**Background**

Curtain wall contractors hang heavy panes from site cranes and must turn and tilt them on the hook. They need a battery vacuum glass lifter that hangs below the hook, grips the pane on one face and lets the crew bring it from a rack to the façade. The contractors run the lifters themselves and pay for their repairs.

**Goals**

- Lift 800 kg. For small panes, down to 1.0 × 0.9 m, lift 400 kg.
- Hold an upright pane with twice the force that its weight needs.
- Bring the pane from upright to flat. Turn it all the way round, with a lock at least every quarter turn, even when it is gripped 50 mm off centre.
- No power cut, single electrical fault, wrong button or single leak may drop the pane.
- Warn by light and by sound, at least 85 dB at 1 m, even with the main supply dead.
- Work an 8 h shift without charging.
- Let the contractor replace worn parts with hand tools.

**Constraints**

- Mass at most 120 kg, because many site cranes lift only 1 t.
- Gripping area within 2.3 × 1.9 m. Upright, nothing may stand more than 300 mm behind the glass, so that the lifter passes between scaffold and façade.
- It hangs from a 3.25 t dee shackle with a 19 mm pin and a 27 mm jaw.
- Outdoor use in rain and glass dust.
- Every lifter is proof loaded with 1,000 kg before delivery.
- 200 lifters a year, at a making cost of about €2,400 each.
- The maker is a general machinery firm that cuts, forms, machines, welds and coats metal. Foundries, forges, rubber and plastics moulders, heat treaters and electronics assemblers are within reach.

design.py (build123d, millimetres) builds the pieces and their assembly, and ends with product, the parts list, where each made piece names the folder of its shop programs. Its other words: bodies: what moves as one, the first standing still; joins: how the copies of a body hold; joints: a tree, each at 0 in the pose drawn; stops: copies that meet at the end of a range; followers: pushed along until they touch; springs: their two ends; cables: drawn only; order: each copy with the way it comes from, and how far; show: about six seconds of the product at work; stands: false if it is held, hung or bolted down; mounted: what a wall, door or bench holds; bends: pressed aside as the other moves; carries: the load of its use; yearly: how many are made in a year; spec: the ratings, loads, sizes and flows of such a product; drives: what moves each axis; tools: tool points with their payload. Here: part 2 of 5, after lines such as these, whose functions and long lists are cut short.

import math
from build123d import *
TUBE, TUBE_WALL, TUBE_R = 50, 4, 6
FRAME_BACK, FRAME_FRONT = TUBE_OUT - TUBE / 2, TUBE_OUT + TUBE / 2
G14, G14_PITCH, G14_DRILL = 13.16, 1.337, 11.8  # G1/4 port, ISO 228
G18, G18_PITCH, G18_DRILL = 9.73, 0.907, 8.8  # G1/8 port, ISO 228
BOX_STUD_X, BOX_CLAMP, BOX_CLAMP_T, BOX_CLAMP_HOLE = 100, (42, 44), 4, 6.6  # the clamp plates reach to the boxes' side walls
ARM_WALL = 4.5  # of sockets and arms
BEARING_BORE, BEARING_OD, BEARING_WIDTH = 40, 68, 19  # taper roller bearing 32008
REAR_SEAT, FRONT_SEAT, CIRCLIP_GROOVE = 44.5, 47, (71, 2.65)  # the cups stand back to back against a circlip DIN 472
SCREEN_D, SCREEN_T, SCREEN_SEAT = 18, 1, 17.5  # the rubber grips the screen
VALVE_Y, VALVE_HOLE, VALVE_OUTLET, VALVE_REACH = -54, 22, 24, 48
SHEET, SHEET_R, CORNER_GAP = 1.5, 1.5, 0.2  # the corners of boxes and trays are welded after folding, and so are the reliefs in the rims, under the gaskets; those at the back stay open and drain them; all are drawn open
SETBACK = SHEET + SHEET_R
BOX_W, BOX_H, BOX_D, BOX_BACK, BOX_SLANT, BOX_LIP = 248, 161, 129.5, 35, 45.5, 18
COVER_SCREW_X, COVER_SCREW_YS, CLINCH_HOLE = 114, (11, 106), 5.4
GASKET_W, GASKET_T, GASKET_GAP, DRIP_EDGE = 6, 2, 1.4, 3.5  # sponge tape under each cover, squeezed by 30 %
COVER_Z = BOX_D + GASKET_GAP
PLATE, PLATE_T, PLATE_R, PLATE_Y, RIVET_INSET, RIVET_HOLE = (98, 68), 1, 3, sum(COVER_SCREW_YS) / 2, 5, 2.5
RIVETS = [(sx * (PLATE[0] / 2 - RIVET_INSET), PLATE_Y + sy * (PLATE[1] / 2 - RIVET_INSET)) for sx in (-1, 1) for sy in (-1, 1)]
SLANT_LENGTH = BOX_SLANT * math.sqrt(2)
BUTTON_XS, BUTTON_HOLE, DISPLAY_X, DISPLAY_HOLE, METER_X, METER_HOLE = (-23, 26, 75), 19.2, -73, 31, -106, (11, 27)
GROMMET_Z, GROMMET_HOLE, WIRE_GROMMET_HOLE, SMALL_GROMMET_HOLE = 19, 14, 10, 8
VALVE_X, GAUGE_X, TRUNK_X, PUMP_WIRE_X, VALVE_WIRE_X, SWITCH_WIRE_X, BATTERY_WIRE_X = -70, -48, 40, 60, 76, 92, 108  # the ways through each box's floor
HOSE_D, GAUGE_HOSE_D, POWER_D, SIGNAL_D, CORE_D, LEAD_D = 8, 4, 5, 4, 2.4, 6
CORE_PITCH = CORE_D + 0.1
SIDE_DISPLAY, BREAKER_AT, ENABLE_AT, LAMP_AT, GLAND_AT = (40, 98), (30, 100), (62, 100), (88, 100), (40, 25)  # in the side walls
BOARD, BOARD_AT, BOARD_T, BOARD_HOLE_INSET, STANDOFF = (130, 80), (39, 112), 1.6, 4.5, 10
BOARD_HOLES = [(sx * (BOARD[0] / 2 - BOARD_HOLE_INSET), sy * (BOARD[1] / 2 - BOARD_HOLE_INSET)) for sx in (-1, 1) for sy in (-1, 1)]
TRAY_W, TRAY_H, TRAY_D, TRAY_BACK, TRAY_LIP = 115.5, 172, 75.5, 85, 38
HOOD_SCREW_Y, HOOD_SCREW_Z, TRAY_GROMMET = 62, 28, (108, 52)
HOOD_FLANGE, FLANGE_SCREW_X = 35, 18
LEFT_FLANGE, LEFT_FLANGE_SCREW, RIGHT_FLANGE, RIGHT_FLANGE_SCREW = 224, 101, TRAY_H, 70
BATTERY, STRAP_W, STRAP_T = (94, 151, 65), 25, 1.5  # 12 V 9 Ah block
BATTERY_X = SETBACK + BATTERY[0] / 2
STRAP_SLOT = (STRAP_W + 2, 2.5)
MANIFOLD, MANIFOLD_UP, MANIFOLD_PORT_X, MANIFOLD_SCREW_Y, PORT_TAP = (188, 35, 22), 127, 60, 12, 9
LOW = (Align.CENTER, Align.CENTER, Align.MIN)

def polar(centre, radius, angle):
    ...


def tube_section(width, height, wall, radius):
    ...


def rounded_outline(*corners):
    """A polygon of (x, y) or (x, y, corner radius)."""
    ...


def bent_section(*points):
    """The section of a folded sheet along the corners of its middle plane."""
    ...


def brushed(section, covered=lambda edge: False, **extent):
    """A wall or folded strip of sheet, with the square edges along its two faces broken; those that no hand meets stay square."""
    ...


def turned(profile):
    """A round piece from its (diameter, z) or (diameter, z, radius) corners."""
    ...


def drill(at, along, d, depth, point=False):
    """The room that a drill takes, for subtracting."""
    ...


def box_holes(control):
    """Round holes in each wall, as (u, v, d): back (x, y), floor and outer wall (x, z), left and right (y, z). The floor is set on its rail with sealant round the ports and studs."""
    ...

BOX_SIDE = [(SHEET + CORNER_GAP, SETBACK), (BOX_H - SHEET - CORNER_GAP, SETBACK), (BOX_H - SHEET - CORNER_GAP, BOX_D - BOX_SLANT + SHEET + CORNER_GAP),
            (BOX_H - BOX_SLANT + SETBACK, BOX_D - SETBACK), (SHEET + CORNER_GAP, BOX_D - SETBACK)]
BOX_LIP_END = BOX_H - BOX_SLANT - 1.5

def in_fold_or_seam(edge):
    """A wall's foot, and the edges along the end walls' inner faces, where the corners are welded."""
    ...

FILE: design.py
def box_body(control):
    half, mid, holes = BOX_W / 2, SHEET / 2, box_holes(control)
    with BuildPart() as box:
        extrude(Plane.YZ * bent_section((mid, 10), (mid, mid), (BOX_H - mid, mid), (BOX_H - mid, 10)), amount=half - SETBACK, both=True)
        extrude(Plane.XZ.offset(-SETBACK) * bent_section((mid - half, 10), (mid - half, mid), (half - mid, mid), (half - mid, 10)), amount=BOX_H - 2 * SETBACK, dir=(0, 1, 0))
        for y, top in ((mid, BOX_D), (BOX_H - mid, BOX_D - BOX_SLANT)):  # floor and outer wall
            add(brushed(Plane.XZ.offset(-y) * rounded_outline((-half, SETBACK), (half, SETBACK), (half, top), (-half, top)), in_fold_or_seam, amount=mid, both=True))
        for side in (-1, 1):
            x = side * (half - mid)
            add(brushed(Plane.YZ.offset(x) * rounded_outline(*BOX_SIDE), in_fold_or_seam, amount=mid, both=True))
            add(brushed(Plane.XZ.offset(-SETBACK) * bent_section((x, BOX_D - 10), (x, BOX_D - mid), (side * (half - BOX_LIP), BOX_D - mid)), amount=BOX_LIP_END - SETBACK, dir=(0, 1, 0)))
            for y in COVER_SCREW_YS:
                add(drill((side * COVER_SCREW_X, y, BOX_D), (0, 0, -1), CLINCH_HOLE, SHEET), mode=Mode.SUBTRACT)
            for y, z, d in holes["left" if side < 0 else "right"]:
                add(drill((side * half, y, z), (-side, 0, 0), d, SHEET), mode=Mode.SUBTRACT)
        for x, y, d in holes["back"]:
            add(drill((x, y, 0), (0, 0, 1), d, SHEET), mode=Mode.SUBTRACT)
        for x, z, d in holes["floor"]:
            add(drill((x, 0, z), (0, 1, 0), d, SHEET), mode=Mode.SUBTRACT)
        for x, z, d in holes["outer"]:
            add(drill((x, BOX_H, z), (0, -1, 0), d, SHEET), mode=Mode.SUBTRACT)
        if not control:
            with Locations((-half, *SIDE_DISPLAY)):
                Box(2 * SHEET, DISPLAY_HOLE, DISPLAY_HOLE, mode=Mode.SUBTRACT)
    return box.part


def make_pump_box():
    return box_body(False)


def make_control_box():
    return box_body(True)


def make_box_clamp():
    with BuildPart() as plate:
        with BuildSketch():
            RectangleRounded(*BOX_CLAMP, 3)
            Circle(BOX_CLAMP_HOLE / 2, mode=Mode.SUBTRACT)
        extrude(amount=BOX_CLAMP_T)
    return plate.part


def cover_knee(height):
    """Where the two faces meet that lie so far over the box's rim."""
    return BOX_H - BOX_SLANT + height * math.tan(math.radians(22.5)), BOX_D + height


COVER_KNEE, COVER_SLANT = cover_knee(GASKET_GAP + SHEET), SLANT_LENGTH + DRIP_EDGE
PANEL = Plane((0, *polar(COVER_KNEE, SLANT_LENGTH / 2, -45)), x_dir=(1, 0, 0), z_dir=(0, 1, 1))


def make_pump_cover():
    end = polar(polar(COVER_KNEE, COVER_SLANT, -45), SHEET / 2, 225)
    with BuildPart() as cover:
        add(brushed(Plane.YZ * bent_section((0, COVER_Z + SHEET / 2), cover_knee(GASKET_GAP + SHEET / 2), end), amount=BOX_W / 2, both=True))
        with Locations(*[(side * COVER_SCREW_X, y, COVER_Z) for side in (-1, 1) for y in COVER_SCREW_YS]):
            Hole(4.5 / 2, 2 * SHEET)
    return cover.part


def make_cover_gasket():
    """Tape, stuck under the cover's four edges; drawn at its free thickness."""
    with BuildPart() as gasket:
        for inset, mode in ((0, Mode.ADD), (GASKET_W, Mode.SUBTRACT)):
            end = polar(COVER_KNEE, COVER_SLANT - inset, -45)
            section = rounded_outline((inset, COVER_Z), (*cover_knee(GASKET_GAP), SHEET_R), polar(end, SHEET, 225), polar(end, SHEET + GASKET_T, 225), cover_knee(GASKET_GAP - GASKET_T), (inset, COVER_Z - GASKET_T))
            extrude(Plane.YZ * section, amount=BOX_W / 2 - inset, both=True, mode=mode)
    return gasket.part


def make_control_cover():
    with BuildPart() as cover:
        add(make_pump_cover())
        with BuildSketch(PANEL):
            with Locations(*[(-x, 0) for x in BUTTON_XS]):
                Circle(BUTTON_HOLE / 2)
            with Locations((-DISPLAY_X, 0)):
                Rectangle(DISPLAY_HOLE, DISPLAY_HOLE)
            with Locations((-METER_X, 0)):
                Rectangle(*METER_HOLE)
        extrude(amount=-SHEET, mode=Mode.SUBTRACT)
        with Locations(*[(x, y, COVER_Z) for x, y in RIVETS]):
            Hole(RIVET_HOLE / 2, 2 * SHEET)
    return cover.part


def make_rating_plate():
    with BuildPart() as plate:
        with BuildSketch():
            with Locations((0, PLATE_Y)):
                RectangleRounded(*PLATE, PLATE_R)
            with Locations(*RIVETS):
                Circle(RIVET_HOLE / 2, mode=Mode.SUBTRACT)
        extrude(amount=PLATE_T)
    return plate.part


TRAY_END = [(CORNER_GAP, SETBACK), (TRAY_W - CORNER_GAP, SETBACK), (TRAY_W - CORNER_GAP, TRAY_D - CORNER_GAP, 2), (CORNER_GAP, TRAY_D - CORNER_GAP, 2)]
STRAP_Y = (BATTERY[1] + STRAP_SLOT[1]) / 2


def make_battery_tray():
    """Welded to a side rail; x runs outward from it."""
    half, mid = TRAY_H / 2, SHEET / 2
    with BuildPart() as tray:
        extrude(Plane.XZ * bent_section((mid, TRAY_LIP), (mid, mid), (TRAY_W - mid, mid), (TRAY_W - mid, TRAY_LIP)), amount=half - SETBACK, both=True)
        extrude(Plane.YZ.offset(SETBACK) * bent_section((mid - half, 10), (mid - half, mid), (half - mid, mid), (half - mid, 10)), amount=TRAY_W - 2 * SETBACK, dir=(1, 0, 0))
        for side in (-1, 1):
            extrude(Plane.XZ.offset(side * (mid - half)) * rounded_outline(*TRAY_END), amount=mid, both=True)
            add(drill((TRAY_GROMMET[0], side * half, TRAY_GROMMET[1]), (0, -side, 0), SMALL_GROMMET_HOLE, SHEET), mode=Mode.SUBTRACT)
            add(drill((TRAY_W, side * HOOD_SCREW_Y, HOOD_SCREW_Z), (-1, 0, 0), CLINCH_HOLE, SHEET), mode=Mode.SUBTRACT)
            with Locations((BATTERY_X, side * STRAP_Y, 0)):
                Box(*STRAP_SLOT, SHEET, align=LOW, mode=Mode.SUBTRACT)
    return tray.part


HOOD_FOOT = FRAME_FRONT - TRAY_BACK


def battery_hood(flange, flange_screw):
    mid = SHEET / 2
    with BuildPart() as hood:
        add(brushed(Plane.XZ * bent_section((-10, HOOD_FOOT + mid), (-mid, HOOD_FOOT + mid), (-mid, TRAY_D + mid), (TRAY_W + mid, TRAY_D + mid), (TRAY_W + mid, 0)), amount=TRAY_H / 2, both=True))
        add(brushed(Plane.XY.offset(HOOD_FOOT) * rounded_outline((-SETBACK, -flange / 2), (-SETBACK, flange / 2), (-HOOD_FLANGE, flange / 2, 3), (-HOOD_FLANGE, -flange / 2, 3)), amount=SHEET))
        with Locations((-FLANGE_SCREW_X, 0, HOOD_FOOT)), GridLocations(0, flange_screw, 1, 3):
            Hole(4.5 / 2, 2 * SHEET)
        for side in (-1, 1):
            add(drill((TRAY_W, side * HOOD_SCREW_Y, HOOD_SCREW_Z), (1, 0, 0), 4.5, SHEET), mode=Mode.SUBTRACT)
    return hood.part


def make_left_hood():
    return battery_hood(LEFT_FLANGE, LEFT_FLANGE_SCREW)


def make_right_hood():
    return battery_hood(RIGHT_FLANGE, RIGHT_FLANGE_SCREW)


MANIFOLD_PORTS = ([((x, -MANIFOLD[1] / 2, 0), (0, 1, 0), G14) for x in (-MANIFOLD_PORT_X, MANIFOLD_PORT_X)] + [((s * MANIFOLD[0] / 2, 0, 0), (-s, 0, 0), G14) for s in (-1, 1)]
                  + [((VALVE_X, MANIFOLD[1] / 2, 0), (0, -1, 0), G14), ((GAUGE_X, MANIFOLD[1] / 2, 0), (0, -1, 0), G18)])  # four pads, the filter, the vacuum switch


def port_depth(along):
    return MANIFOLD[0] / 2 + 1 if along[0] else MANIFOLD[1] / 2 - 2


def make_manifold():
    with BuildPart() as manifold:
        Box(*MANIFOLD)
        for at, along, thread in MANIFOLD_PORTS:
            add(drill(at, along, thread, PORT_TAP), mode=Mode.SUBTRACT)
            add(drill(at, along, G14_DRILL if thread == G14 else G18_DRILL, port_depth(along), point=True), mode=Mode.SUBTRACT)
        with GridLocations(0, 2 * MANIFOLD_SCREW_Y, 1, 2):
            Hole(5.5 / 2)
    return manifold.part


def make_relay_board():
    with BuildPart() as board:
        with BuildSketch():
            Rectangle(*BOARD)
            with Locations(*BOARD_HOLES):
                Circle(3.2 / 2, mode=Mode.SUBTRACT)
        extrude(amount=BOARD_T)
    return board.part


# ---- Units as sold

TAPER_ROLLER_BEARING_BORE = 40  # bore
TAPER_ROLLER_BEARING_OD = 68  # outside diameter
TAPER_ROLLER_BEARING_T = 19  # width in all, back to back
TAPER_ROLLER_BEARING_B = 19  # width of the inner ring
TAPER_ROLLER_BEARING_CW = 14.5  # width of the outer ring
TAPER_ROLLER_BEARING_RI = 1  # inner ring: corner radius at the back, smallest
TAPER_ROLLER_BEARING_RO = 1.0  # outer ring: corner radius at the back, smallest
TAPER_ROLLER_BEARING_ROLLER = 6.6  # roller diameter, middle
TAPER_ROLLER_BEARING_N = 22  # rollers
TAPER_ROLLER_BEARING_ANGLE = 13.856  # outer raceway from the axis
TAPER_ROLLER_BEARING_LEAN = 12.358  # roller axis from the shaft's axis
TAPER_ROLLER_BEARING_APEX = -114.304  # height where the cones meet
TAPER_ROLLER_BEARING_S = 126.157  # from there to the roller's middle

def make_taper_roller_bearing_outer_ring():
    slope = math.tan(math.radians(TAPER_ROLLER_BEARING_ANGLE))
    with BuildPart() as ring:
        Cylinder(TAPER_ROLLER_BEARING_OD / 2, TAPER_ROLLER_BEARING_CW, align=(Align.CENTER, Align.CENTER, Align.MIN))
        fillet(ring.edges().filter_by(GeomType.CIRCLE).sort_by(Axis.Z)[0], TAPER_ROLLER_BEARING_RO)
        Cone(0.04 - TAPER_ROLLER_BEARING_APEX * slope, 0.04 + (TAPER_ROLLER_BEARING_CW - TAPER_ROLLER_BEARING_APEX) * slope, TAPER_ROLLER_BEARING_CW, align=(Align.CENTER, Align.CENTER, Align.MIN), mode=Mode.SUBTRACT)
    return ring.part

def make_taper_roller_bearing_inner_ring():
    half = math.radians(TAPER_ROLLER_BEARING_ANGLE - TAPER_ROLLER_BEARING_LEAN)  # the roller's own taper
    slope = math.tan(math.radians(TAPER_ROLLER_BEARING_LEAN) - half)
    long = 0.68 * TAPER_ROLLER_BEARING_B
    low, high = TAPER_ROLLER_BEARING_T - 0.87 * TAPER_ROLLER_BEARING_B, TAPER_ROLLER_BEARING_T - 0.19 * TAPER_ROLLER_BEARING_B  # the raceway lies between two ribs
    r_low, r_high = (low - TAPER_ROLLER_BEARING_APEX) * slope + 0.05, (high - TAPER_ROLLER_BEARING_APEX) * slope + 0.05
    cage = (TAPER_ROLLER_BEARING_BORE + TAPER_ROLLER_BEARING_OD) / 4 + 0.2 * TAPER_ROLLER_BEARING_ROLLER
    flare = 0.41 * TAPER_ROLLER_BEARING_B * math.tan(math.radians(TAPER_ROLLER_BEARING_LEAN))
    with BuildPart() as ring:
        with Locations((0, 0, (low + high) / 2)):
            Cone(cage - flare, cage + flare, 0.82 * TAPER_ROLLER_BEARING_B)
            Cone(cage - flare - 0.12 * TAPER_ROLLER_BEARING_ROLLER, cage + flare - 0.12 * TAPER_ROLLER_BEARING_ROLLER, 0.82 * TAPER_ROLLER_BEARING_B, mode=Mode.SUBTRACT)
        with Locations(*[Rot(0, 0, 360 * k / TAPER_ROLLER_BEARING_N) * Pos(0, 0, TAPER_ROLLER_BEARING_APEX) * Rot(0, TAPER_ROLLER_BEARING_LEAN, 0) * Pos(0, 0, TAPER_ROLLER_BEARING_S) for k in range(TAPER_ROLLER_BEARING_N)]):
            Cone((TAPER_ROLLER_BEARING_S - long / 2) * math.tan(half), (TAPER_ROLLER_BEARING_S + long / 2) * math.tan(half), long)
        with BuildSketch(Plane.XZ):
            Polygon((TAPER_ROLLER_BEARING_BORE / 2, TAPER_ROLLER_BEARING_T - TAPER_ROLLER_BEARING_B), (r_low + 0.12 * TAPER_ROLLER_BEARING_ROLLER, TAPER_ROLLER_BEARING_T - TAPER_ROLLER_BEARING_B), (r_low + 0.12 * TAPER_ROLLER_BEARING_ROLLER, low), (r_low, low), (r_high, high),
                    (r_high + 0.35 * TAPER_ROLLER_BEARING_ROLLER, high), (r_high + 0.35 * TAPER_ROLLER_BEARING_ROLLER, TAPER_ROLLER_BEARING_T), (TAPER_ROLLER_BEARING_BORE / 2, TAPER_ROLLER_BEARING_T), align=None)
        revolve(axis=Axis.Z)
        fillet(ring.edges().filter_by(GeomType.CIRCLE).group_by(Axis.Z)[-1].sort_by(SortBy.RADIUS)[0], TAPER_ROLLER_BEARING_RI)
    return ring.part

SHAFT_SEAL_D = 50  # shaft diameter
SHAFT_SEAL_OD = 72  # outer diameter, of the housing's bore
SHAFT_SEAL_W = 8  # width
SHAFT_SEAL_DUST = 1  # dust lips: 0 for type A, 1 for type AS

def make_shaft_seal_seal():
    r, h, w = SHAFT_SEAL_D / 2, (SHAFT_SEAL_OD - SHAFT_SEAL_D) / 2, SHAFT_SEAL_W  # h is the room between shaft and housing
    ring = [(0.93, 0), (1, 0.1), (1, 0.9), (0.93, 1), (0.76, 1), (0.72, 0.95), (0.72, 0.28)]
    # the lip touches the shaft at 0.72 of the width: steep (45 deg) on the oil side, shallow (25 deg) on the air side
    lip = [(0.3, 0.28), (0.25, 0.42), (0.3, 0.56), (0.3, 0.76), (0.36, 0.8), (0.36, 0.88), (0.3, 0.95), (0.23, 0.95), (0, 0.72), (0.205, 0.28), (0.22, 0)]
    with BuildPart() as seal:
        with BuildSketch(Plane.XZ):
            with BuildLine():
                Polyline(*[(r + a * h, b * w) for a, b in ring], *[(r + a * w, b * w) for a, b in lip], close=True)
            make_face()
            with Locations((r + 0.34 * w, 0.66 * w)):
                Circle(0.07 * w)  # the garter spring, in its groove, a little to the air side of the edge
            if SHAFT_SEAL_DUST:
                with BuildLine():
                    Polyline(*[(r + a * w, b * w) for a, b in [(0.25, 0.02), (0.25, 0.2), (0, 0.1), (0, 0.04)]], close=True)
                make_face()
        revolve(axis=Axis.Z)
    return seal.part

FLANGED_BUSH_COMPOSITE_BORE = 20.04  # closes to 20 as it is pressed in
FLANGED_BUSH_COMPOSITE_OD = 23.04  # as sold, for a 23 H7 housing
FLANGED_BUSH_COMPOSITE_L = 21.5  # length in all, flange included
FLANGED_BUSH_COMPOSITE_FLANGE = 30  # flange diameter
FLANGED_BUSH_COMPOSITE_WALL = 1.5  # wall and flange thickness
FLANGED_BUSH_COMPOSITE_CH = 0.6  # length of the 20 degree lead-in outside

def make_flanged_bush_composite_bush():
    lead = FLANGED_BUSH_COMPOSITE_CH * math.tan(math.radians(20))
    with BuildPart() as bush:
        with Locations((0, 0, FLANGED_BUSH_COMPOSITE_WALL - FLANGED_BUSH_COMPOSITE_L)):
            Cylinder(FLANGED_BUSH_COMPOSITE_OD / 2, FLANGED_BUSH_COMPOSITE_L, align=(Align.CENTER, Align.CENTER, Align.MIN))
        chamfer(bush.edges().filter_by(GeomType.CIRCLE).sort_by(Axis.Z)[0], FLANGED_BUSH_COMPOSITE_CH, lead, reference=bush.faces().filter_by(GeomType.CYLINDER)[0])
        Cylinder(FLANGED_BUSH_COMPOSITE_FLANGE / 2, FLANGED_BUSH_COMPOSITE_WALL, align=(Align.CENTER, Align.CENTER, Align.MIN))
        Cylinder(FLANGED_BUSH_COMPOSITE_BORE / 2, 3 * FLANGED_BUSH_COMPOSITE_L, mode=Mode.SUBTRACT)
        fillet(bush.edges().filter_by(GeomType.CIRCLE).group_by(Axis.Z)[-1].sort_by(SortBy.RADIUS)[0], 0.9 * FLANGED_BUSH_COMPOSITE_WALL)  # the bend
        with Locations((0, -FLANGED_BUSH_COMPOSITE_FLANGE / 2, 0)):
            Box(0.1 + 0.008 * FLANGED_BUSH_COMPOSITE_OD, FLANGED_BUSH_COMPOSITE_FLANGE, 3 * FLANGED_BUSH_COMPOSITE_L, mode=Mode.SUBTRACT)  # the joint
    return bush.part

R_CLIP_D = 2.5  # wire diameter
R_CLIP_L = 45  # length overall
R_CLIP_PIN = 12  # diameter of the pin that the drawn clip sits on

def make_r_clip_clip():
    grip = (R_CLIP_PIN + R_CLIP_D) / 2 + 0.05  # the wire's middle, round the pin
    loop, bend = 2.4 * R_CLIP_D, 2 * R_CLIP_D
    # the bends before and behind the pin have their centres at (-x, y) and (x, y); the loop's is at (back, loop)
    y = 3.2 * R_CLIP_D
    x = math.sqrt((grip + bend) ** 2 - y ** 2)
    back = -x - math.sqrt((bend + loop) ** 2 - (y - loop) ** 2)
    f, g = loop / (loop + bend), grip / (grip + bend)
    tip = R_CLIP_L + back - loop - R_CLIP_D / 2
    with BuildPart() as clip:
        with BuildLine() as wire:
            Line((tip, 0), (back, 0))
            a = TangentArc((back, 0), (back + f * (-x - back), loop + f * (y - loop)), tangent=(-1, 0))
            b = TangentArc(a @ 1, (-g * x, g * y), tangent=a % 1)
            c = TangentArc(b @ 1, (g * x, g * y), tangent=b % 1)
            TangentArc(c @ 1, (x + 0.77 * bend, y - 0.64 * bend), tangent=c % 1)  # the lip
        with BuildSketch(Plane((tip, 0, 0), z_dir=(-1, 0, 0))):
            Circle(R_CLIP_D / 2)
        sweep(path=wire.line)
        chamfer(clip.faces().filter_by(Plane.YZ).sort_by(Axis.X)[-1].edges(), 0.2 * R_CLIP_D)
    return clip.part

SPRING_PIN_D = 5.04  # springs open against its drilled 5 mm hole
SPRING_PIN_L = 24  # length
SPRING_PIN_WALL = 1  # wall thickness
SPRING_PIN_CHAMFER = 1  # length of the tapered ends
SPRING_PIN_SLOT = 0.6  # slot width, fitted

def make_spring_pin_pin():
    with BuildPart() as pin:
        with Locations((0, 0, -SPRING_PIN_L / 2)):
            Cylinder(SPRING_PIN_D / 2, SPRING_PIN_L)
            chamfer(pin.edges().filter_by(GeomType.CIRCLE), SPRING_PIN_CHAMFER, 0.5 * SPRING_PIN_WALL)
            Cylinder(SPRING_PIN_D / 2 - SPRING_PIN_WALL, SPRING_PIN_L, mode=Mode.SUBTRACT)
        with Locations((0, -SPRING_PIN_D / 2, -SPRING_PIN_L / 2)):
            Box(SPRING_PIN_SLOT, SPRING_PIN_D, SPRING_PIN_L, mode=Mode.SUBTRACT)
    return pin.part

BALL_KNOB_D = 32  # ball diameter
BALL_KNOB_H = 29  # height over the flat
BALL_KNOB_M = 10  # thread diameter
BALL_KNOB_DEPTH = 18  # usable thread depth, at least

def make_ball_knob_ball():
    low = Align.CENTER, Align.CENTER, Align.MIN
    with BuildPart() as ball:
        with Locations((0, 0, BALL_KNOB_H - BALL_KNOB_D / 2)):
            Sphere(BALL_KNOB_D / 2)
        with Locations((0, 0, -BALL_KNOB_D)):
            Cylinder(BALL_KNOB_D, BALL_KNOB_D, align=low, mode=Mode.SUBTRACT)  # the flat
        Cylinder(BALL_KNOB_M / 2, BALL_KNOB_DEPTH + 1, align=low, mode=Mode.SUBTRACT)
        chamfer(ball.edges().group_by(Axis.Z)[0].sort_by(SortBy.RADIUS)[0], 0.08 * BALL_KNOB_M)
    return ball.part

RUBBER_BUFFER_D = 15  # diameter
RUBBER_BUFFER_H = 15  # height over the plates, without studs
RUBBER_BUFFER_THREAD = 4  # thread, major diameter
RUBBER_BUFFER_PLATE = 1.5  # thickness of the plates
RUBBER_BUFFER_LOW_STUD = [10]  # stud below the lower plate, none in kind C
RUBBER_BUFFER_LOW_NUT = []  # depth of the tapped hole in the lower plate, none in kinds A and B
RUBBER_BUFFER_TOP_STUD = []  # stud above the upper plate, none in kinds B and C
RUBBER_BUFFER_TOP_NUT = [4]  # depth of the tapped hole in the upper plate, none in kind A

def rubber_buffer_helper(studs, nuts):
    low = (Align.CENTER, Align.CENTER, Align.MIN)
    with BuildPart() as plate:
        Cylinder(RUBBER_BUFFER_D / 2 - 0.3, RUBBER_BUFFER_PLATE, align=low)
        for length in studs:
            with Locations((0, 0, -length)):
                Cylinder(RUBBER_BUFFER_THREAD / 2, length + 0.1, align=low)
            chamfer(plate.faces().sort_by(Axis.Z)[0].edges(), 0.12 * RUBBER_BUFFER_THREAD)
        for depth in nuts:  # a closed bush, riveted in the plate and buried in the rubber
            Cylinder(0.78 * RUBBER_BUFFER_THREAD, depth + 1, align=low)
            Cylinder(RUBBER_BUFFER_THREAD / 2, depth, align=low, mode=Mode.SUBTRACT)
    return plate.part

def make_rubber_buffer_lower_plate():
    return rubber_buffer_helper(RUBBER_BUFFER_LOW_STUD, RUBBER_BUFFER_LOW_NUT)

def make_rubber_buffer_rubber_body():
    with BuildPart() as rubber:
        with Locations((0, 0, RUBBER_BUFFER_H / 2)):
            Cylinder(RUBBER_BUFFER_D / 2, RUBBER_BUFFER_H - 2 * RUBBER_BUFFER_PLATE)
        for depth in RUBBER_BUFFER_LOW_NUT:
            Cylinder(0.78 * RUBBER_BUFFER_THREAD + 0.02, 2 * depth + 2.04, mode=Mode.SUBTRACT)
        for depth in RUBBER_BUFFER_TOP_NUT:
            with Locations((0, 0, RUBBER_BUFFER_H)):
                Cylinder(0.78 * RUBBER_BUFFER_THREAD + 0.02, 2 * depth + 2.04, mode=Mode.SUBTRACT)
    return rubber.part

def make_rubber_buffer_upper_plate():
    with BuildPart() as plate:
        with Locations(Location((0, 0, RUBBER_BUFFER_H), (180, 0, 0))):
            add(rubber_buffer_helper(RUBBER_BUFFER_TOP_STUD, RUBBER_BUFFER_TOP_NUT))
    return plate.part

CABLE_GLAND_D = 16  # entry thread, major diameter
CABLE_GLAND_TL = 8  # length of the entry thread, from the hexagon
CABLE_GLAND_RING = 1  # sealing ring under the hexagon, squeezed
CABLE_GLAND_S = 19  # spanner size of body and dome nut
CABLE_GLAND_H = 23  # height above the panel, tightened
CABLE_GLAND_HEX = 5.5  # top of the body's hexagon above the panel
CABLE_GLAND_NECK = 16.1  # neck inside the dome nut
CABLE_GLAND_SEAL = 13.2  # outside of the seal
CABLE_GLAND_CMAX = 10  # thickest cable
CABLE_GLAND_NS = 22  # spanner size of the locknut
CABLE_GLAND_NT = 5  # thickness of the locknut
CABLE_GLAND_PANEL = 2  # panel between sealing ring and locknut, as drawn

def cable_gland_helper(s, z, h):
    with BuildPart() as hexagon:
        with Locations((0, 0, z)):
            Cylinder(0.578 * s, h, align=(Align.CENTER, Align.CENTER, Align.MIN))
        chamfer(hexagon.faces().sort_by(Axis.Z)[-1].edges(), 0.05 * s)
        with BuildSketch(Plane.XY.offset(z)):
            RegularPolygon(s / 2, 6, major_radius=False)
        extrude(amount=h, mode=Mode.INTERSECT)
    return hexagon.part

def make_cable_gland_body():
    r, top, end = CABLE_GLAND_D / 2, 0.66 * CABLE_GLAND_H, CABLE_GLAND_RING - CABLE_GLAND_TL
    with BuildPart() as body:
        add(cable_gland_helper(CABLE_GLAND_S, CABLE_GLAND_RING, CABLE_GLAND_HEX - CABLE_GLAND_RING))
        with BuildSketch(Plane.XZ):  # entry thread below, neck for the dome nut above
            Polygon((0, end), (r - 0.7, end), (r, end + 0.7), (r, CABLE_GLAND_RING + 0.5), (CABLE_GLAND_NECK / 2, CABLE_GLAND_RING + 0.5), (CABLE_GLAND_NECK / 2, top), (0, top), align=None)
        revolve(axis=Axis.Z)
        with BuildSketch(Plane.XZ):  # cable bore, and the pocket of the seal
            Polygon((0, -CABLE_GLAND_TL - 1), (CABLE_GLAND_CMAX / 2 + 0.4, -CABLE_GLAND_TL - 1), (CABLE_GLAND_CMAX / 2 + 0.4, CABLE_GLAND_HEX), (CABLE_GLAND_SEAL / 2, CABLE_GLAND_HEX), (CABLE_GLAND_SEAL / 2, top + 1), (0, top + 1), align=None)
        revolve(axis=Axis.Z, mode=Mode.SUBTRACT)
    return body.part

def make_cable_gland_seal():
    with BuildPart() as seal:
        with BuildSketch(Plane.XZ):
            Polygon((CABLE_GLAND_CMAX / 2, CABLE_GLAND_HEX), (CABLE_GLAND_SEAL / 2 - 0.05, CABLE_GLAND_HEX), (CABLE_GLAND_SEAL / 2 - 0.05, 0.7 * CABLE_GLAND_H), (CABLE_GLAND_CMAX / 2 + 0.6, 0.93 * CABLE_GLAND_H), (CABLE_GLAND_CMAX / 2, 0.93 * CABLE_GLAND_H), align=None)
        revolve(axis=Axis.Z)
        with BuildSketch():  # the sealing ring under the hexagon
            Circle(CABLE_GLAND_S / 2)
            Circle(CABLE_GLAND_D / 2 + 0.1, mode=Mode.SUBTRACT)
        extrude(amount=CABLE_GLAND_RING)
    return seal.part

def make_cable_gland_dome_nut():
    low, mouth = CABLE_GLAND_HEX + 1, CABLE_GLAND_CMAX / 2 + 0.7
    with BuildPart() as nut:
        add(cable_gland_helper(CABLE_GLAND_S, low, 0.64 * CABLE_GLAND_H - low))
        with BuildSketch(Plane.XZ):  # the rounded dome
            with BuildLine():
                Polyline((0, low), (0.48 * CABLE_GLAND_S, low), (0.48 * CABLE_GLAND_S, 0.7 * CABLE_GLAND_H))
                RadiusArc((0.48 * CABLE_GLAND_S, 0.7 * CABLE_GLAND_H), (mouth + 0.5, CABLE_GLAND_H), -0.42 * CABLE_GLAND_S)
                Polyline((mouth + 0.5, CABLE_GLAND_H), (0, CABLE_GLAND_H), (0, low))
            make_face()
        revolve(axis=Axis.Z)
        with BuildSketch(Plane.XZ):  # thread, then the cone that squeezes the seal
            Polygon((0, low - 1), (CABLE_GLAND_NECK / 2 + 0.05, low - 1), (CABLE_GLAND_NECK / 2 + 0.05, 0.67 * CABLE_GLAND_H), (CABLE_GLAND_SEAL / 2, 0.7 * CABLE_GLAND_H + 0.1), (mouth, 0.93 * CABLE_GLAND_H), (mouth, CABLE_GLAND_H + 1), (0, CABLE_GLAND_H + 1), align=None)
        revolve(axis=Axis.Z, mode=Mode.SUBTRACT)
    return nut.part

def make_cable_gland_locknut():
    with BuildPart() as nut:
        add(cable_gland_helper(CABLE_GLAND_NS, CABLE_GLAND_PANEL, CABLE_GLAND_NT), rotation=(180, 0, 0))
        Cylinder(CABLE_GLAND_D / 2 + 0.05, 4 * CABLE_GLAND_H, mode=Mode.SUBTRACT)
    return nut.part

PANEL_PUSH_BUTTON_BARREL = 19  # barrel thread, major diameter
PANEL_PUSH_BUTTON_HEAD = 22  # head diameter
PANEL_PUSH_BUTTON_HEAD_H = 2  # head height
PANEL_PUSH_BUTTON_BUTTON = 14.5  # button diameter
PANEL_PUSH_BUTTON_RAISE = 0.3  # how far the button stands above the head
PANEL_PUSH_BUTTON_TRAVEL = 2.5  # button travel
PANEL_PUSH_BUTTON_THREAD_L = 16  # threaded length behind the panel's front
PANEL_PUSH_BUTTON_DEPTH = 30  # depth behind the panel's front, without the tabs
PANEL_PUSH_BUTTON_TABS = [[-4.75, 0], [0, 0], [4.75, 0], [0, -4.75], [0, 4.75]]  # tabs' places, x and y
PANEL_PUSH_BUTTON_TAB_L = 7  # tab length
PANEL_PUSH_BUTTON_NUT = 22  # nut across flats
PANEL_PUSH_BUTTON_PANEL = 2  # panel thickness for which the nut is drawn
PANEL_PUSH_BUTTON_RING = [16.9]  # diameter of the light ring, on lit sizes

def make_panel_push_button_body():
    with BuildPart() as body:
        with Locations((0, 0, PANEL_PUSH_BUTTON_HEAD_H / 2)):
            Cylinder(PANEL_PUSH_BUTTON_HEAD / 2, PANEL_PUSH_BUTTON_HEAD_H)
        chamfer(body.edges().sort_by(Axis.Z)[-1], 0.8)
        with Locations((0, 0, -PANEL_PUSH_BUTTON_THREAD_L / 2)):
            Cylinder(PANEL_PUSH_BUTTON_BARREL / 2, PANEL_PUSH_BUTTON_THREAD_L)
        with Locations((0, 0, -PANEL_PUSH_BUTTON_DEPTH / 2)):
            Cylinder(PANEL_PUSH_BUTTON_BARREL / 2 - 1, PANEL_PUSH_BUTTON_DEPTH)  # plastic switch block
        with Locations(*[(x, y, -PANEL_PUSH_BUTTON_DEPTH - PANEL_PUSH_BUTTON_TAB_L / 2) for x, y in PANEL_PUSH_BUTTON_TABS]):
            Box(0.5, 2.2 if PANEL_PUSH_BUTTON_BARREL < 14 else 2.8, PANEL_PUSH_BUTTON_TAB_L)
        with Locations(*[Location((x, y, -PANEL_PUSH_BUTTON_DEPTH - PANEL_PUSH_BUTTON_TAB_L + 2), (0, 90, 0)) for x, y in PANEL_PUSH_BUTTON_TABS]):
            Cylinder(0.6, 1, mode=Mode.SUBTRACT)
        for ring in PANEL_PUSH_BUTTON_RING:  # light ring round the button
            with Locations((0, 0, PANEL_PUSH_BUTTON_HEAD_H)):
                Cylinder(ring / 2, 0.5, mode=Mode.SUBTRACT)
        with Locations((0, 0, PANEL_PUSH_BUTTON_HEAD_H - 2.6 - PANEL_PUSH_BUTTON_TRAVEL)):
            Cylinder(PANEL_PUSH_BUTTON_BUTTON / 2 + 0.1, 9, align=(Align.CENTER, Align.CENTER, Align.MIN), mode=Mode.SUBTRACT)
    return body.part

def make_panel_push_button_button():
    with BuildPart() as button:
        with Locations((0, 0, PANEL_PUSH_BUTTON_HEAD_H - 2.5)):
            Cylinder(PANEL_PUSH_BUTTON_BUTTON / 2, 2.5 + PANEL_PUSH_BUTTON_RAISE, align=(Align.CENTER, Align.CENTER, Align.MIN))
        fillet(button.edges().sort_by(Axis.Z)[-1], 0.25)
    return button.part

def make_panel_push_button_nut():
    with BuildPart() as nut:
        with BuildSketch(Plane.XY.offset(-PANEL_PUSH_BUTTON_PANEL)):
            RegularPolygon(PANEL_PUSH_BUTTON_NUT / 2, 6, major_radius=False)
            Circle(PANEL_PUSH_BUTTON_BARREL / 2 + 0.04, mode=Mode.SUBTRACT)
        extrude(amount=-3)
    return nut.part

PILOT_LAMP_D = 12  # barrel's thread
PILOT_LAMP_HEAD = 14  # bezel diameter
PILOT_LAMP_HEADH = 2  # bezel height
PILOT_LAMP_LENS = 8  # lens diameter
PILOT_LAMP_DOME = 1.5  # lens stands above the bezel by
PILOT_LAMP_BARREL = 24  # barrel length behind the bezel
PILOT_LAMP_AF = 15  # nut across flats
PILOT_LAMP_NUT = 2.5  # nut thickness
PILOT_LAMP_PANEL = 2  # panel thickness that the nut is drawn for
PILOT_LAMP_WIRE = 1.5  # lead diameter, over the insulation

def make_pilot_lamp_bezel():
    with BuildPart() as bezel:
        Cylinder(PILOT_LAMP_HEAD / 2, PILOT_LAMP_HEADH, align=(Align.CENTER, Align.CENTER, Align.MIN))
        chamfer(bezel.edges().group_by(Axis.Z)[-1], 0.35 * PILOT_LAMP_HEADH)
        Cylinder(PILOT_LAMP_D / 2, PILOT_LAMP_BARREL, align=(Align.CENTER, Align.CENTER, Align.MAX))
        chamfer(bezel.edges().group_by(Axis.Z)[0], 0.4)
        with Locations((0, 0, PILOT_LAMP_HEADH)):
            Cylinder(PILOT_LAMP_LENS / 2, PILOT_LAMP_HEADH + 2, align=(Align.CENTER, Align.CENTER, Align.MAX), mode=Mode.SUBTRACT)
    return bezel.part

def make_pilot_lamp_lens():
    with BuildPart() as lens:
        with Locations((0, 0, -2)):
            Cylinder(PILOT_LAMP_LENS / 2 - 0.03, PILOT_LAMP_HEADH + PILOT_LAMP_DOME + 2, align=(Align.CENTER, Align.CENTER, Align.MIN))
        fillet(lens.edges().group_by(Axis.Z)[-1], 0.95 * PILOT_LAMP_DOME)
    return lens.part

def make_pilot_lamp_nut():
    with BuildPart() as nut:
        with BuildSketch(Plane.XY.offset(-PILOT_LAMP_PANEL - PILOT_LAMP_NUT)):
            RegularPolygon(PILOT_LAMP_AF / 2, 6, major_radius=False)
            Circle(PILOT_LAMP_D / 2 + 0.03, mode=Mode.SUBTRACT)
        extrude(amount=PILOT_LAMP_NUT)
    return nut.part

def make_pilot_lamp_leads():
    with BuildPart() as leads:
        with Locations((-PILOT_LAMP_D / 5, 0, -PILOT_LAMP_BARREL), (PILOT_LAMP_D / 5, 0, -PILOT_LAMP_BARREL)):
            Cylinder(PILOT_LAMP_WIRE / 2, 15, align=(Align.CENTER, Align.CENTER, Align.MAX))
    return leads.part

DC_PANEL_SOCKET_PIN = 2.0  # centre pin
DC_PANEL_SOCKET_MOUTH = 6.3  # opening for the plug
DC_PANEL_SOCKET_FLANGE = 13.8  # flange diameter
DC_PANEL_SOCKET_FLANGE_H = 2  # flange height
DC_PANEL_SOCKET_NECK = 12  # major diameter of the neck's thread
DC_PANEL_SOCKET_FLATS = 11  # across the neck's two flats
DC_PANEL_SOCKET_LEN = 14  # neck length behind the panel's front
DC_PANEL_SOCKET_DEEP = 10  # depth that the plug enters
DC_PANEL_SOCKET_PANEL = 2  # panel thickness as drawn
DC_PANEL_SOCKET_NUT = 14  # nut, across flats
DC_PANEL_SOCKET_NUT_H = 4.3  # nut height
DC_PANEL_SOCKET_TAGS = [[0, 0], [0, -4], [0, 4]]  # solder tags, as [x, y]: centre pin, sleeve, switch
DC_PANEL_SOCKET_TAG = [2.2, 0.4, 4.5]  # tag: width, thickness, length

def make_dc_panel_socket_body():
    with BuildPart() as body:
        Cylinder(DC_PANEL_SOCKET_NECK / 2, DC_PANEL_SOCKET_LEN, align=(Align.CENTER, Align.CENTER, Align.MAX))
        Box(DC_PANEL_SOCKET_NECK, DC_PANEL_SOCKET_FLATS, 2 * DC_PANEL_SOCKET_LEN, mode=Mode.INTERSECT)  # two flats keep it from turning
        Cylinder(DC_PANEL_SOCKET_FLANGE / 2, DC_PANEL_SOCKET_FLANGE_H, align=(Align.CENTER, Align.CENTER, Align.MIN))
        chamfer(body.edges().group_by(Axis.Z)[-1], 0.5)
        with Locations((0, 0, DC_PANEL_SOCKET_FLANGE_H)):
            Cylinder(DC_PANEL_SOCKET_MOUTH / 2, DC_PANEL_SOCKET_DEEP, align=(Align.CENTER, Align.CENTER, Align.MAX), mode=Mode.SUBTRACT)
    return body.part

def make_dc_panel_socket_metal():
    wide, thick, long = DC_PANEL_SOCKET_TAG
    with BuildPart() as metal:
        with Locations((0, 0, DC_PANEL_SOCKET_FLANGE_H - DC_PANEL_SOCKET_DEEP)):
            Cylinder(DC_PANEL_SOCKET_PIN / 2, DC_PANEL_SOCKET_DEEP - 1, align=(Align.CENTER, Align.CENTER, Align.MIN))
        fillet(metal.edges().group_by(Axis.Z)[-1], 0.3 * DC_PANEL_SOCKET_PIN)
        for x, y in DC_PANEL_SOCKET_TAGS:
            with Locations((x, y, -DC_PANEL_SOCKET_LEN - long / 2)):
                Box(wide, thick, long)
            with Locations(Location((x, y, -DC_PANEL_SOCKET_LEN - 0.65 * long), (90, 0, 0))):
                Cylinder(0.28 * wide, 2, mode=Mode.SUBTRACT)  # wire eye
    return metal.part

def make_dc_panel_socket_nut():
    with BuildPart() as nut:
        with BuildSketch(Plane.XY.offset(-DC_PANEL_SOCKET_PANEL)):
            RegularPolygon(DC_PANEL_SOCKET_NUT / 2, 6, major_radius=False, rotation=30)
            Circle(DC_PANEL_SOCKET_NECK / 2 + 0.02, mode=Mode.SUBTRACT)
        extrude(amount=-DC_PANEL_SOCKET_NUT_H)
    return nut.part

WELD_STUD_M = 6  # thread, major diameter
WELD_STUD_PITCH = 1  # thread pitch
WELD_STUD_L = 16  # length from the sheet, flange included
WELD_STUD_FLANGE = 7.5  # flange diameter
WELD_STUD_H = 1  # flange thickness, 0.7 to 1.4

def make_weld_stud_stud():
    up = (Align.CENTER, Align.CENTER, Align.MIN)
    with BuildPart() as stud:
        Cylinder(WELD_STUD_FLANGE / 2, WELD_STUD_H, align=up)
        chamfer(stud.edges().group_by(Axis.Z)[-1], 0.25 * WELD_STUD_H)
        Cylinder(WELD_STUD_M / 2 - 0.33 * WELD_STUD_PITCH, 2, align=up)  # plain neck, where the rolled thread runs out
        with Locations((0, 0, 2)):
            Cylinder(WELD_STUD_M / 2, WELD_STUD_L - 2, align=up)  # the thread, at its major diameter
        chamfer(stud.edges().group_by(Axis.Z)[-1], 0.6 * WELD_STUD_PITCH)
    return stud.part

FLANGE_NUT_D = 6  # thread, major diameter
FLANGE_NUT_S = 10  # across flats
FLANGE_NUT_M = 6  # height with the flange
FLANGE_NUT_DC = 14.2  # flange diameter
FLANGE_NUT_EDGE = 1.1  # flange thickness at its edge
FLANGE_NUT_TEETH = 20  # teeth under the flange
FLANGE_NUT_TOOTH = 0.25  # depth of the teeth at the edge

def make_flange_nut_nut():
    up = (Align.CENTER, Align.CENTER, Align.MIN)
    with BuildPart() as nut:
        with BuildSketch():
            RegularPolygon(FLANGE_NUT_S / 2, 6, major_radius=False)
        extrude(amount=FLANGE_NUT_M)
        Cone(0.475 * FLANGE_NUT_S + 1.732 * FLANGE_NUT_M, 0.475 * FLANGE_NUT_S, FLANGE_NUT_M, align=up, mode=Mode.INTERSECT)  # takes the top corners off
        Cylinder(FLANGE_NUT_DC / 2, FLANGE_NUT_EDGE, align=up)
        with Locations((0, 0, FLANGE_NUT_EDGE)):
            Cone(FLANGE_NUT_DC / 2, FLANGE_NUT_S / 2, 0.22 * (FLANGE_NUT_DC - FLANGE_NUT_S), align=up)  # the flange slopes up to the flats
        Cylinder(FLANGE_NUT_D / 2, FLANGE_NUT_M, align=up, mode=Mode.SUBTRACT)
        Cone(0.55 * FLANGE_NUT_D, 0.5 * FLANGE_NUT_D, 0.05 * FLANGE_NUT_D, align=up, mode=Mode.SUBTRACT)
    # one gap between teeth: steep on the side that bites when the nut turns loose
    with BuildPart() as gap:
        for r in (0.3 * FLANGE_NUT_DC, 0.55 * FLANGE_NUT_DC):
            wide = 5.6 * r / FLANGE_NUT_TEETH
            with BuildSketch(Plane.YZ.offset(r)):
                Polygon((0, -0.01), (wide, -0.01), (0, 2 * FLANGE_NUT_TOOTH * r / FLANGE_NUT_DC), align=None)
        loft()
    with BuildPart() as cut:
        add(nut.part)
        with PolarLocations(0, FLANGE_NUT_TEETH):
            add(gap.part, mode=Mode.SUBTRACT)
    return cut.part

BLIND_RIVET_D = 2.4  # body diameter
BLIND_RIVET_GRIP = SHEET + PLATE_T  # the stack that it is set in
BLIND_RIVET_HEAD = 5  # head diameter
BLIND_RIVET_RIM = 0.35  # thickness of the head's rim, over the sheet
BLIND_RIVET_CROWN = 1  # height of the head over the sheet
BLIND_RIVET_SINK = 0.0  # depth of the 120 degree countersink, 0 for a dome head
BLIND_RIVET_BULB = 3.5  # diameter of the set blind end
BLIND_RIVET_MANDREL = 1.55  # mandrel diameter

def make_blind_rivet_body():
    bore, back = BLIND_RIVET_MANDREL / 2, -BLIND_RIVET_GRIP
    with BuildPart() as body:
        with BuildSketch(Plane.XZ):
            with BuildLine():
                Polyline((BLIND_RIVET_HEAD / 2, BLIND_RIVET_RIM), (BLIND_RIVET_HEAD / 2, 0), (BLIND_RIVET_D / 2, -BLIND_RIVET_SINK), (BLIND_RIVET_D / 2, back))
                Spline((BLIND_RIVET_D / 2, back), (BLIND_RIVET_BULB / 2, back - 0.4 * BLIND_RIVET_D), (0.54 * BLIND_RIVET_D, back - BLIND_RIVET_D), tangents=((1, 0), (-0.2, -1)))  # swollen by the mandrel
                Polyline((0.54 * BLIND_RIVET_D, back - BLIND_RIVET_D), (bore, back - BLIND_RIVET_D), (bore, BLIND_RIVET_CROWN))
                ThreePointArc((bore, BLIND_RIVET_CROWN), (0.32 * BLIND_RIVET_HEAD, BLIND_RIVET_RIM + 0.72 * (BLIND_RIVET_CROWN - BLIND_RIVET_RIM)), (BLIND_RIVET_HEAD / 2, BLIND_RIVET_RIM))
            make_face()
        revolve(axis=Axis.Z)
    return body.part

def make_blind_rivet_mandrel():
    top, tail = 0.3 * BLIND_RIVET_CROWN, -BLIND_RIVET_GRIP - BLIND_RIVET_D
    with BuildPart() as mandrel:
        with Locations((0, 0, (top + tail) / 2)):
            Cylinder(BLIND_RIVET_MANDREL / 2, top - tail)  # broken off inside the head
        with Locations((0, 0, tail - 0.2 * BLIND_RIVET_D)):
            Cylinder(0.46 * BLIND_RIVET_D, 0.4 * BLIND_RIVET_D)
        fillet(mandrel.edges().group_by(Axis.Z)[0], 0.25 * BLIND_RIVET_D)
    return mandrel.part


def screw_shank(d, length):
    tip = min(0.6, 0.12 * d)
    return [(0, -length), (d - 2 * tip, -length), (d, tip - length), (d, 0)]


def socket_screw(d, length, head, height, key, crown):
    with BuildPart() as screw:
        add(turned([*screw_shank(d, length), (head, 0), *crown, (0, height)]))
        with BuildSketch(Plane.XY.offset(height)):
            RegularPolygon(key / 2, 6, major_radius=False)
        extrude(amount=-0.55 * height, mode=Mode.SUBTRACT)
    return screw.part


def make_cap_screw(d, length):
    """ISO 4762"""
    head, key = {5: (8.5, 4), 6: (10, 5), 8: (13, 6), 10: (16, 8)}[d]
    return socket_screw(d, length, head, d, key, [(head, 0.9 * d), (head - 0.18 * d, d)])


def make_button_screw(d, length):
    """ISO 7380"""
    head, height, key = {3: (5.7, 1.65, 2), 4: (7.6, 2.2, 2.5)}[d]
    return socket_screw(d, length, head, height, key, [(head, 0.15 * height), (0.9 * head, 0.4 * height), (0.7 * head, 0.75 * height), (0.42 * head, height)])


def hexagon(flats, z, height):
    with BuildPart() as prism:
        with BuildSketch(Plane.XY.offset(z)):
            RegularPolygon(flats / 2, 6, major_radius=False)
        extrude(amount=height)
        edge = 0.062 * flats
        add(turned([(0, z), (flats, z), (1.16 * flats, z + edge), (1.16 * flats, z + height - edge), (flats, z + height), (0, z + height)]), mode=Mode.INTERSECT)
    return prism.part


def make_nut(d, locking=False):
    """ISO 4032, or ISO 7040 with its nylon ring"""
    flats, height = {4: (7, 3.2), 6: (10, 5.2), 12: (18, 10.8), 16: (24, 14.8)}[d]
    with BuildPart() as nut:
        add(hexagon(flats, 0, height))
        if locking:
            with Locations((0, 0, height)):
                Cone(0.47 * flats, 0.4 * flats, 0.3 * d, align=LOW)
        Hole(d / 2)
    return nut.part


def ring(bore, outside, height, z=0):
    return turned([(bore, z), (outside, z), (outside, z + height), (bore, z + height)])


def make_clinch_nut():
    return turned([(4, -0.9), (CLINCH_HOLE, -0.9), (CLINCH_HOLE, 0), (7.9, 0), (7.9, 2), (4, 2)])


def make_hub_circlip():
    """DIN 472, 68 x 2.5"""
    outside = CIRCLIP_GROOVE[0] / 2
    with BuildPart() as clip:
        with BuildSketch():
            Circle(outside)
            with Locations((0, 1.2)):
                Circle(outside - 4.9, mode=Mode.SUBTRACT)
            with Locations(*[polar((0, 0), outside - 4.5, 90 + turn) for turn in (-22, 22)]):
                Circle(3.6)
                Circle(1.5, mode=Mode.SUBTRACT)
            with Locations((0, outside)):
                Rectangle(15.5, 20, mode=Mode.SUBTRACT)
        extrude(amount=FRONT_SEAT - REAR_SEAT)
    return clip.part


CLEVIS_D, CLEVIS_END, PAD_PIN_LENGTH, ARM_PIN_LENGTH = 12, 5.5, 80, 57


def make_clevis_pin(length):
    """ISO 2341 B"""
    with BuildPart() as pin:
        add(turned([(0, -length), (CLEVIS_D - 2.4, -length), (CLEVIS_D, 3 - length), (CLEVIS_D, 0), (20, 0), (20, 2.4), (16.8, 4), (0, 4)]))
        with Locations(Location((0, 0, CLEVIS_END - length), (90, 0, 0))):
            Hole(3.2 / 2, CLEVIS_D)
    return pin.part


def make_grommet(hole, bore, blind=False):
    """The panel's outer face lies on z = 0; the inner lip is a cone, for pushing in."""
    outside, lip = hole + 4, 2 if hole > 10 else 1.8
    top = [(bore, lip - 0.8), (0, lip - 0.8), (0, lip)] if blind else [(bore, lip)]
    return turned([*top, (outside - 1.5, lip), (outside, lip / 2), (outside, 0), (hole, 0), (hole, -SHEET), (hole + 3, -SHEET), (hole + 3, -SHEET - 0.5), (hole, -SHEET - lip), (bore, -SHEET - lip)])


def make_twin_grommet():
    """Its slot takes two leads side by side, along y."""
    with BuildPart() as grommet:
        add(make_grommet(WIRE_GROMMET_HOLE, CORE_D - 0.4))
        with BuildSketch():
            SlotCenterToCenter(CORE_PITCH, CORE_D, rotation=90)
        extrude(amount=WIRE_GROMMET_HOLE, both=True, mode=Mode.SUBTRACT)
    return grommet.part


def make_end_cover():
    return turned([(0, 0), (BEARING_OD - 1, 0), (BEARING_OD, 0.5), (BEARING_OD, 8), (BEARING_OD - 5, 8), (BEARING_OD - 5, 2), (0, 2)])


def make_arm_plug():
    inside = TUBE - 2 * ARM_WALL
    with BuildPart() as plug:
        with BuildSketch():
            RectangleRounded(TUBE, TUBE, TUBE_R)
        extrude(amount=3)
        chamfer(plug.faces().sort_by(Axis.Z)[-1].edges(), 1)
        extrude(tube_section(inside, inside, 1.5, 2.5), amount=-17)
    return plug.part


SHACKLE_PIN_D, SHACKLE_BAR, SHACKLE_JAW, SHACKLE_INSIDE, SHACKLE_EYE = 19, 16, 27, 60, 40


def make_shackle_bow():
    """The pin lies along x."""
    leg, rise = (SHACKLE_JAW + SHACKLE_BAR) / 2, SHACKLE_PIN_D / 2 + SHACKLE_INSIDE - SHACKLE_JAW / 2
    with BuildPart() as shackle:
        with BuildLine() as path:
            Line((leg, 0), (leg, rise))
            CenterArc((0, rise), leg, 0, 180)
            Line((-leg, rise), (-leg, 0))
        with BuildSketch(Plane((leg, 0, 0), z_dir=(0, 1, 0))):
            Circle(SHACKLE_BAR / 2 - 0.3)
        sweep(path=path.wire())
        for side in (-1, 1):
            with Locations(Location((side * leg, 0, 0), (0, 90, 0))):
                half = SHACKLE_BAR / 2
                add(turned([(0, -half), (SHACKLE_EYE - 8, -half), (SHACKLE_EYE, 4 - half), (SHACKLE_EYE, half - 4), (SHACKLE_EYE - 8, half), (0, half)]))
        add(drill((0, 0, 0), (1, 0, 0), SHACKLE_PIN_D + 0.5, SHACKLE_EYE), mode=Mode.SUBTRACT)
        add(drill((0, 0, 0), (-1, 0, 0), SHACKLE_PIN_D, SHACKLE_EYE), mode=Mode.SUBTRACT)  # threaded
    return shackle.part


def make_shackle_pin():
    half = SHACKLE_JAW / 2 + SHACKLE_BAR
    with BuildPart() as pin:
        add(turned([(0, -half - 2), (SHACKLE_PIN_D - 3, -half - 2), (SHACKLE_PIN_D, -half), (SHACKLE_PIN_D, half), (28, half), (28, half + 5), (20, half + 9), (0, half + 9)]))
        with BuildSketch(Plane.XZ), Locations((0, half + 19)):
            SlotOverall(30, 20, rotation=90)
            with Locations((0, 4)):
                Circle(4, mode=Mode.SUBTRACT)
        extrude(amount=4, both=True)
    return pin.part


VALVE_PLUG, VALVE_BORE, VALVE_NECK, VALVE_SHOULDER, VALVE_SEAL_T, VALVE_TOP = 10, 6, 14, 18, 1.5, 35
SWIVEL_D, SWIVEL_H, NIPPLE_D, NIPPLE_ROOT, NIPPLE_GROOVE, NIPPLE_END, COUPLER_D = 20, 11, 8, 13, (19, 22), 26, 15
SWIVEL_LOW, SWIVEL_HIGH = VALVE_OUTLET - SWIVEL_H / 2, VALVE_OUTLET + SWIVEL_H / 2
ALONG_OUTLET = Location((0, 0, VALVE_OUTLET), (0, 90, 0))


def make_pad_valve_body():
    """The stem of a banjo cock, G1/4. It is tightened on its sealing ring by the hexagon on top, while the swivel stays where it points."""
    with BuildPart() as body:
        add(turned([(0, -PORT_TAP), (G14, -PORT_TAP), (G14, VALVE_SEAL_T), (VALVE_SHOULDER, VALVE_SEAL_T), (VALVE_SHOULDER, 5), (VALVE_NECK + 2, 6), (VALVE_NECK + 2, SWIVEL_LOW),
                    (VALVE_NECK, SWIVEL_LOW), (VALVE_NECK, SWIVEL_HIGH), (0, SWIVEL_HIGH)]))
        add(hexagon(17, SWIVEL_HIGH, VALVE_TOP - SWIVEL_HIGH))
        add(turned([(0, -PORT_TAP), (VALVE_BORE, -PORT_TAP), (VALVE_BORE, 16), (VALVE_PLUG + 0.1, 16), (VALVE_PLUG + 0.1, VALVE_TOP), (0, VALVE_TOP)]), mode=Mode.SUBTRACT)
        add(drill((0, 0, VALVE_OUTLET), (1, 0, 0), VALVE_BORE, VALVE_NECK), mode=Mode.SUBTRACT)
    return body.part


def make_pad_valve_swivel():
    """Turns on the stem, round a gallery; its nipple points to +x. Its two O-rings are left out"""
    with BuildPart() as swivel:
        add(turned([(0, SWIVEL_LOW), (SWIVEL_D, SWIVEL_LOW, 1.5), (SWIVEL_D, SWIVEL_HIGH, 1.5), (0, SWIVEL_HIGH)]))
        with Locations(ALONG_OUTLET):
            add(turned([(0, 0), (NIPPLE_D + 2, 0), (NIPPLE_D + 2, NIPPLE_ROOT), (NIPPLE_D, NIPPLE_ROOT), (NIPPLE_D, NIPPLE_GROOVE[0]), (NIPPLE_D - 1, NIPPLE_GROOVE[0]), (NIPPLE_D - 1, NIPPLE_GROOVE[1]),
                        (NIPPLE_D, NIPPLE_GROOVE[1]), (NIPPLE_D, NIPPLE_END - 2), (NIPPLE_D - 1.5, NIPPLE_END), (0, NIPPLE_END)]))
            Cylinder(5 / 2, NIPPLE_END, align=LOW, mode=Mode.SUBTRACT)
        with Locations((0, 0, VALVE_OUTLET)):
            Cylinder(VALVE_NECK / 2 + 0.02, SWIVEL_H, mode=Mode.SUBTRACT)
            Cylinder(SWIVEL_D / 2 - 1.2, VALVE_BORE, mode=Mode.SUBTRACT)
    return swivel.part


def make_hose_coupler():
    """On the hose's end. Its balls latch in the nipple's groove; pulled off, it shuts the hose by a sprung poppet, which is left out"""
    bore, sleeve = NIPPLE_D + 0.04, NIPPLE_END + 3
    with BuildPart() as coupler:
        with Locations(ALONG_OUTLET):
            add(turned([(0, NIPPLE_ROOT), (COUPLER_D - 1, NIPPLE_ROOT), (COUPLER_D, NIPPLE_ROOT + 0.5), (COUPLER_D, sleeve), (12, sleeve), (12, VALVE_REACH - 9), (14, VALVE_REACH - 9), (14, VALVE_REACH - 1),
                        (12, VALVE_REACH), (0, VALVE_REACH)]))
            add(hexagon(14, sleeve + 2, 6))
            add(turned([(0, NIPPLE_ROOT), (bore, NIPPLE_ROOT), (bore, NIPPLE_GROOVE[0] + 1), (bore - 0.8, NIPPLE_GROOVE[1] - 1), (bore - 0.8, NIPPLE_GROOVE[1]), (bore, NIPPLE_GROOVE[1]), (bore, NIPPLE_END),
                        (VALVE_BORE, NIPPLE_END), (VALVE_BORE, VALVE_REACH - 16), (8, VALVE_REACH - 16), (8, VALVE_REACH), (0, VALVE_REACH)]), mode=Mode.SUBTRACT)
    return coupler.part


def make_pad_valve_handle():
    with BuildPart() as handle:
        add(turned([(0, 16.05), (VALVE_PLUG, 16.05), (VALVE_PLUG, VALVE_TOP + 0.2), (17, VALVE_TOP + 0.2), (16, VALVE_TOP + 4), (0, VALVE_TOP + 4)]))
        with BuildSketch(Plane.XY.offset(VALVE_TOP + 0.2)):
            SlotOverall(28, 9)
        extrude(amount=7)
        fillet(handle.faces().sort_by(Axis.Z)[-1].edges(), 1.5)
        Cylinder(VALVE_BORE / 2, VALVE_OUTLET + 3.5, align=LOW, mode=Mode.SUBTRACT)
        add(drill((0, 0, VALVE_OUTLET), (1, 0, 0), VALVE_BORE - 0.2, VALVE_PLUG), mode=Mode.SUBTRACT)
    return handle.part


def make_pad_screen():
    with BuildPart() as screen:
        with BuildSketch():
            Circle(SCREEN_D / 2)
            with GridLocations(3, 3, 3, 3):
                Rectangle(2.4, 2.4, mode=Mode.SUBTRACT)
        extrude(amount=SCREEN_T)
    return screen.part
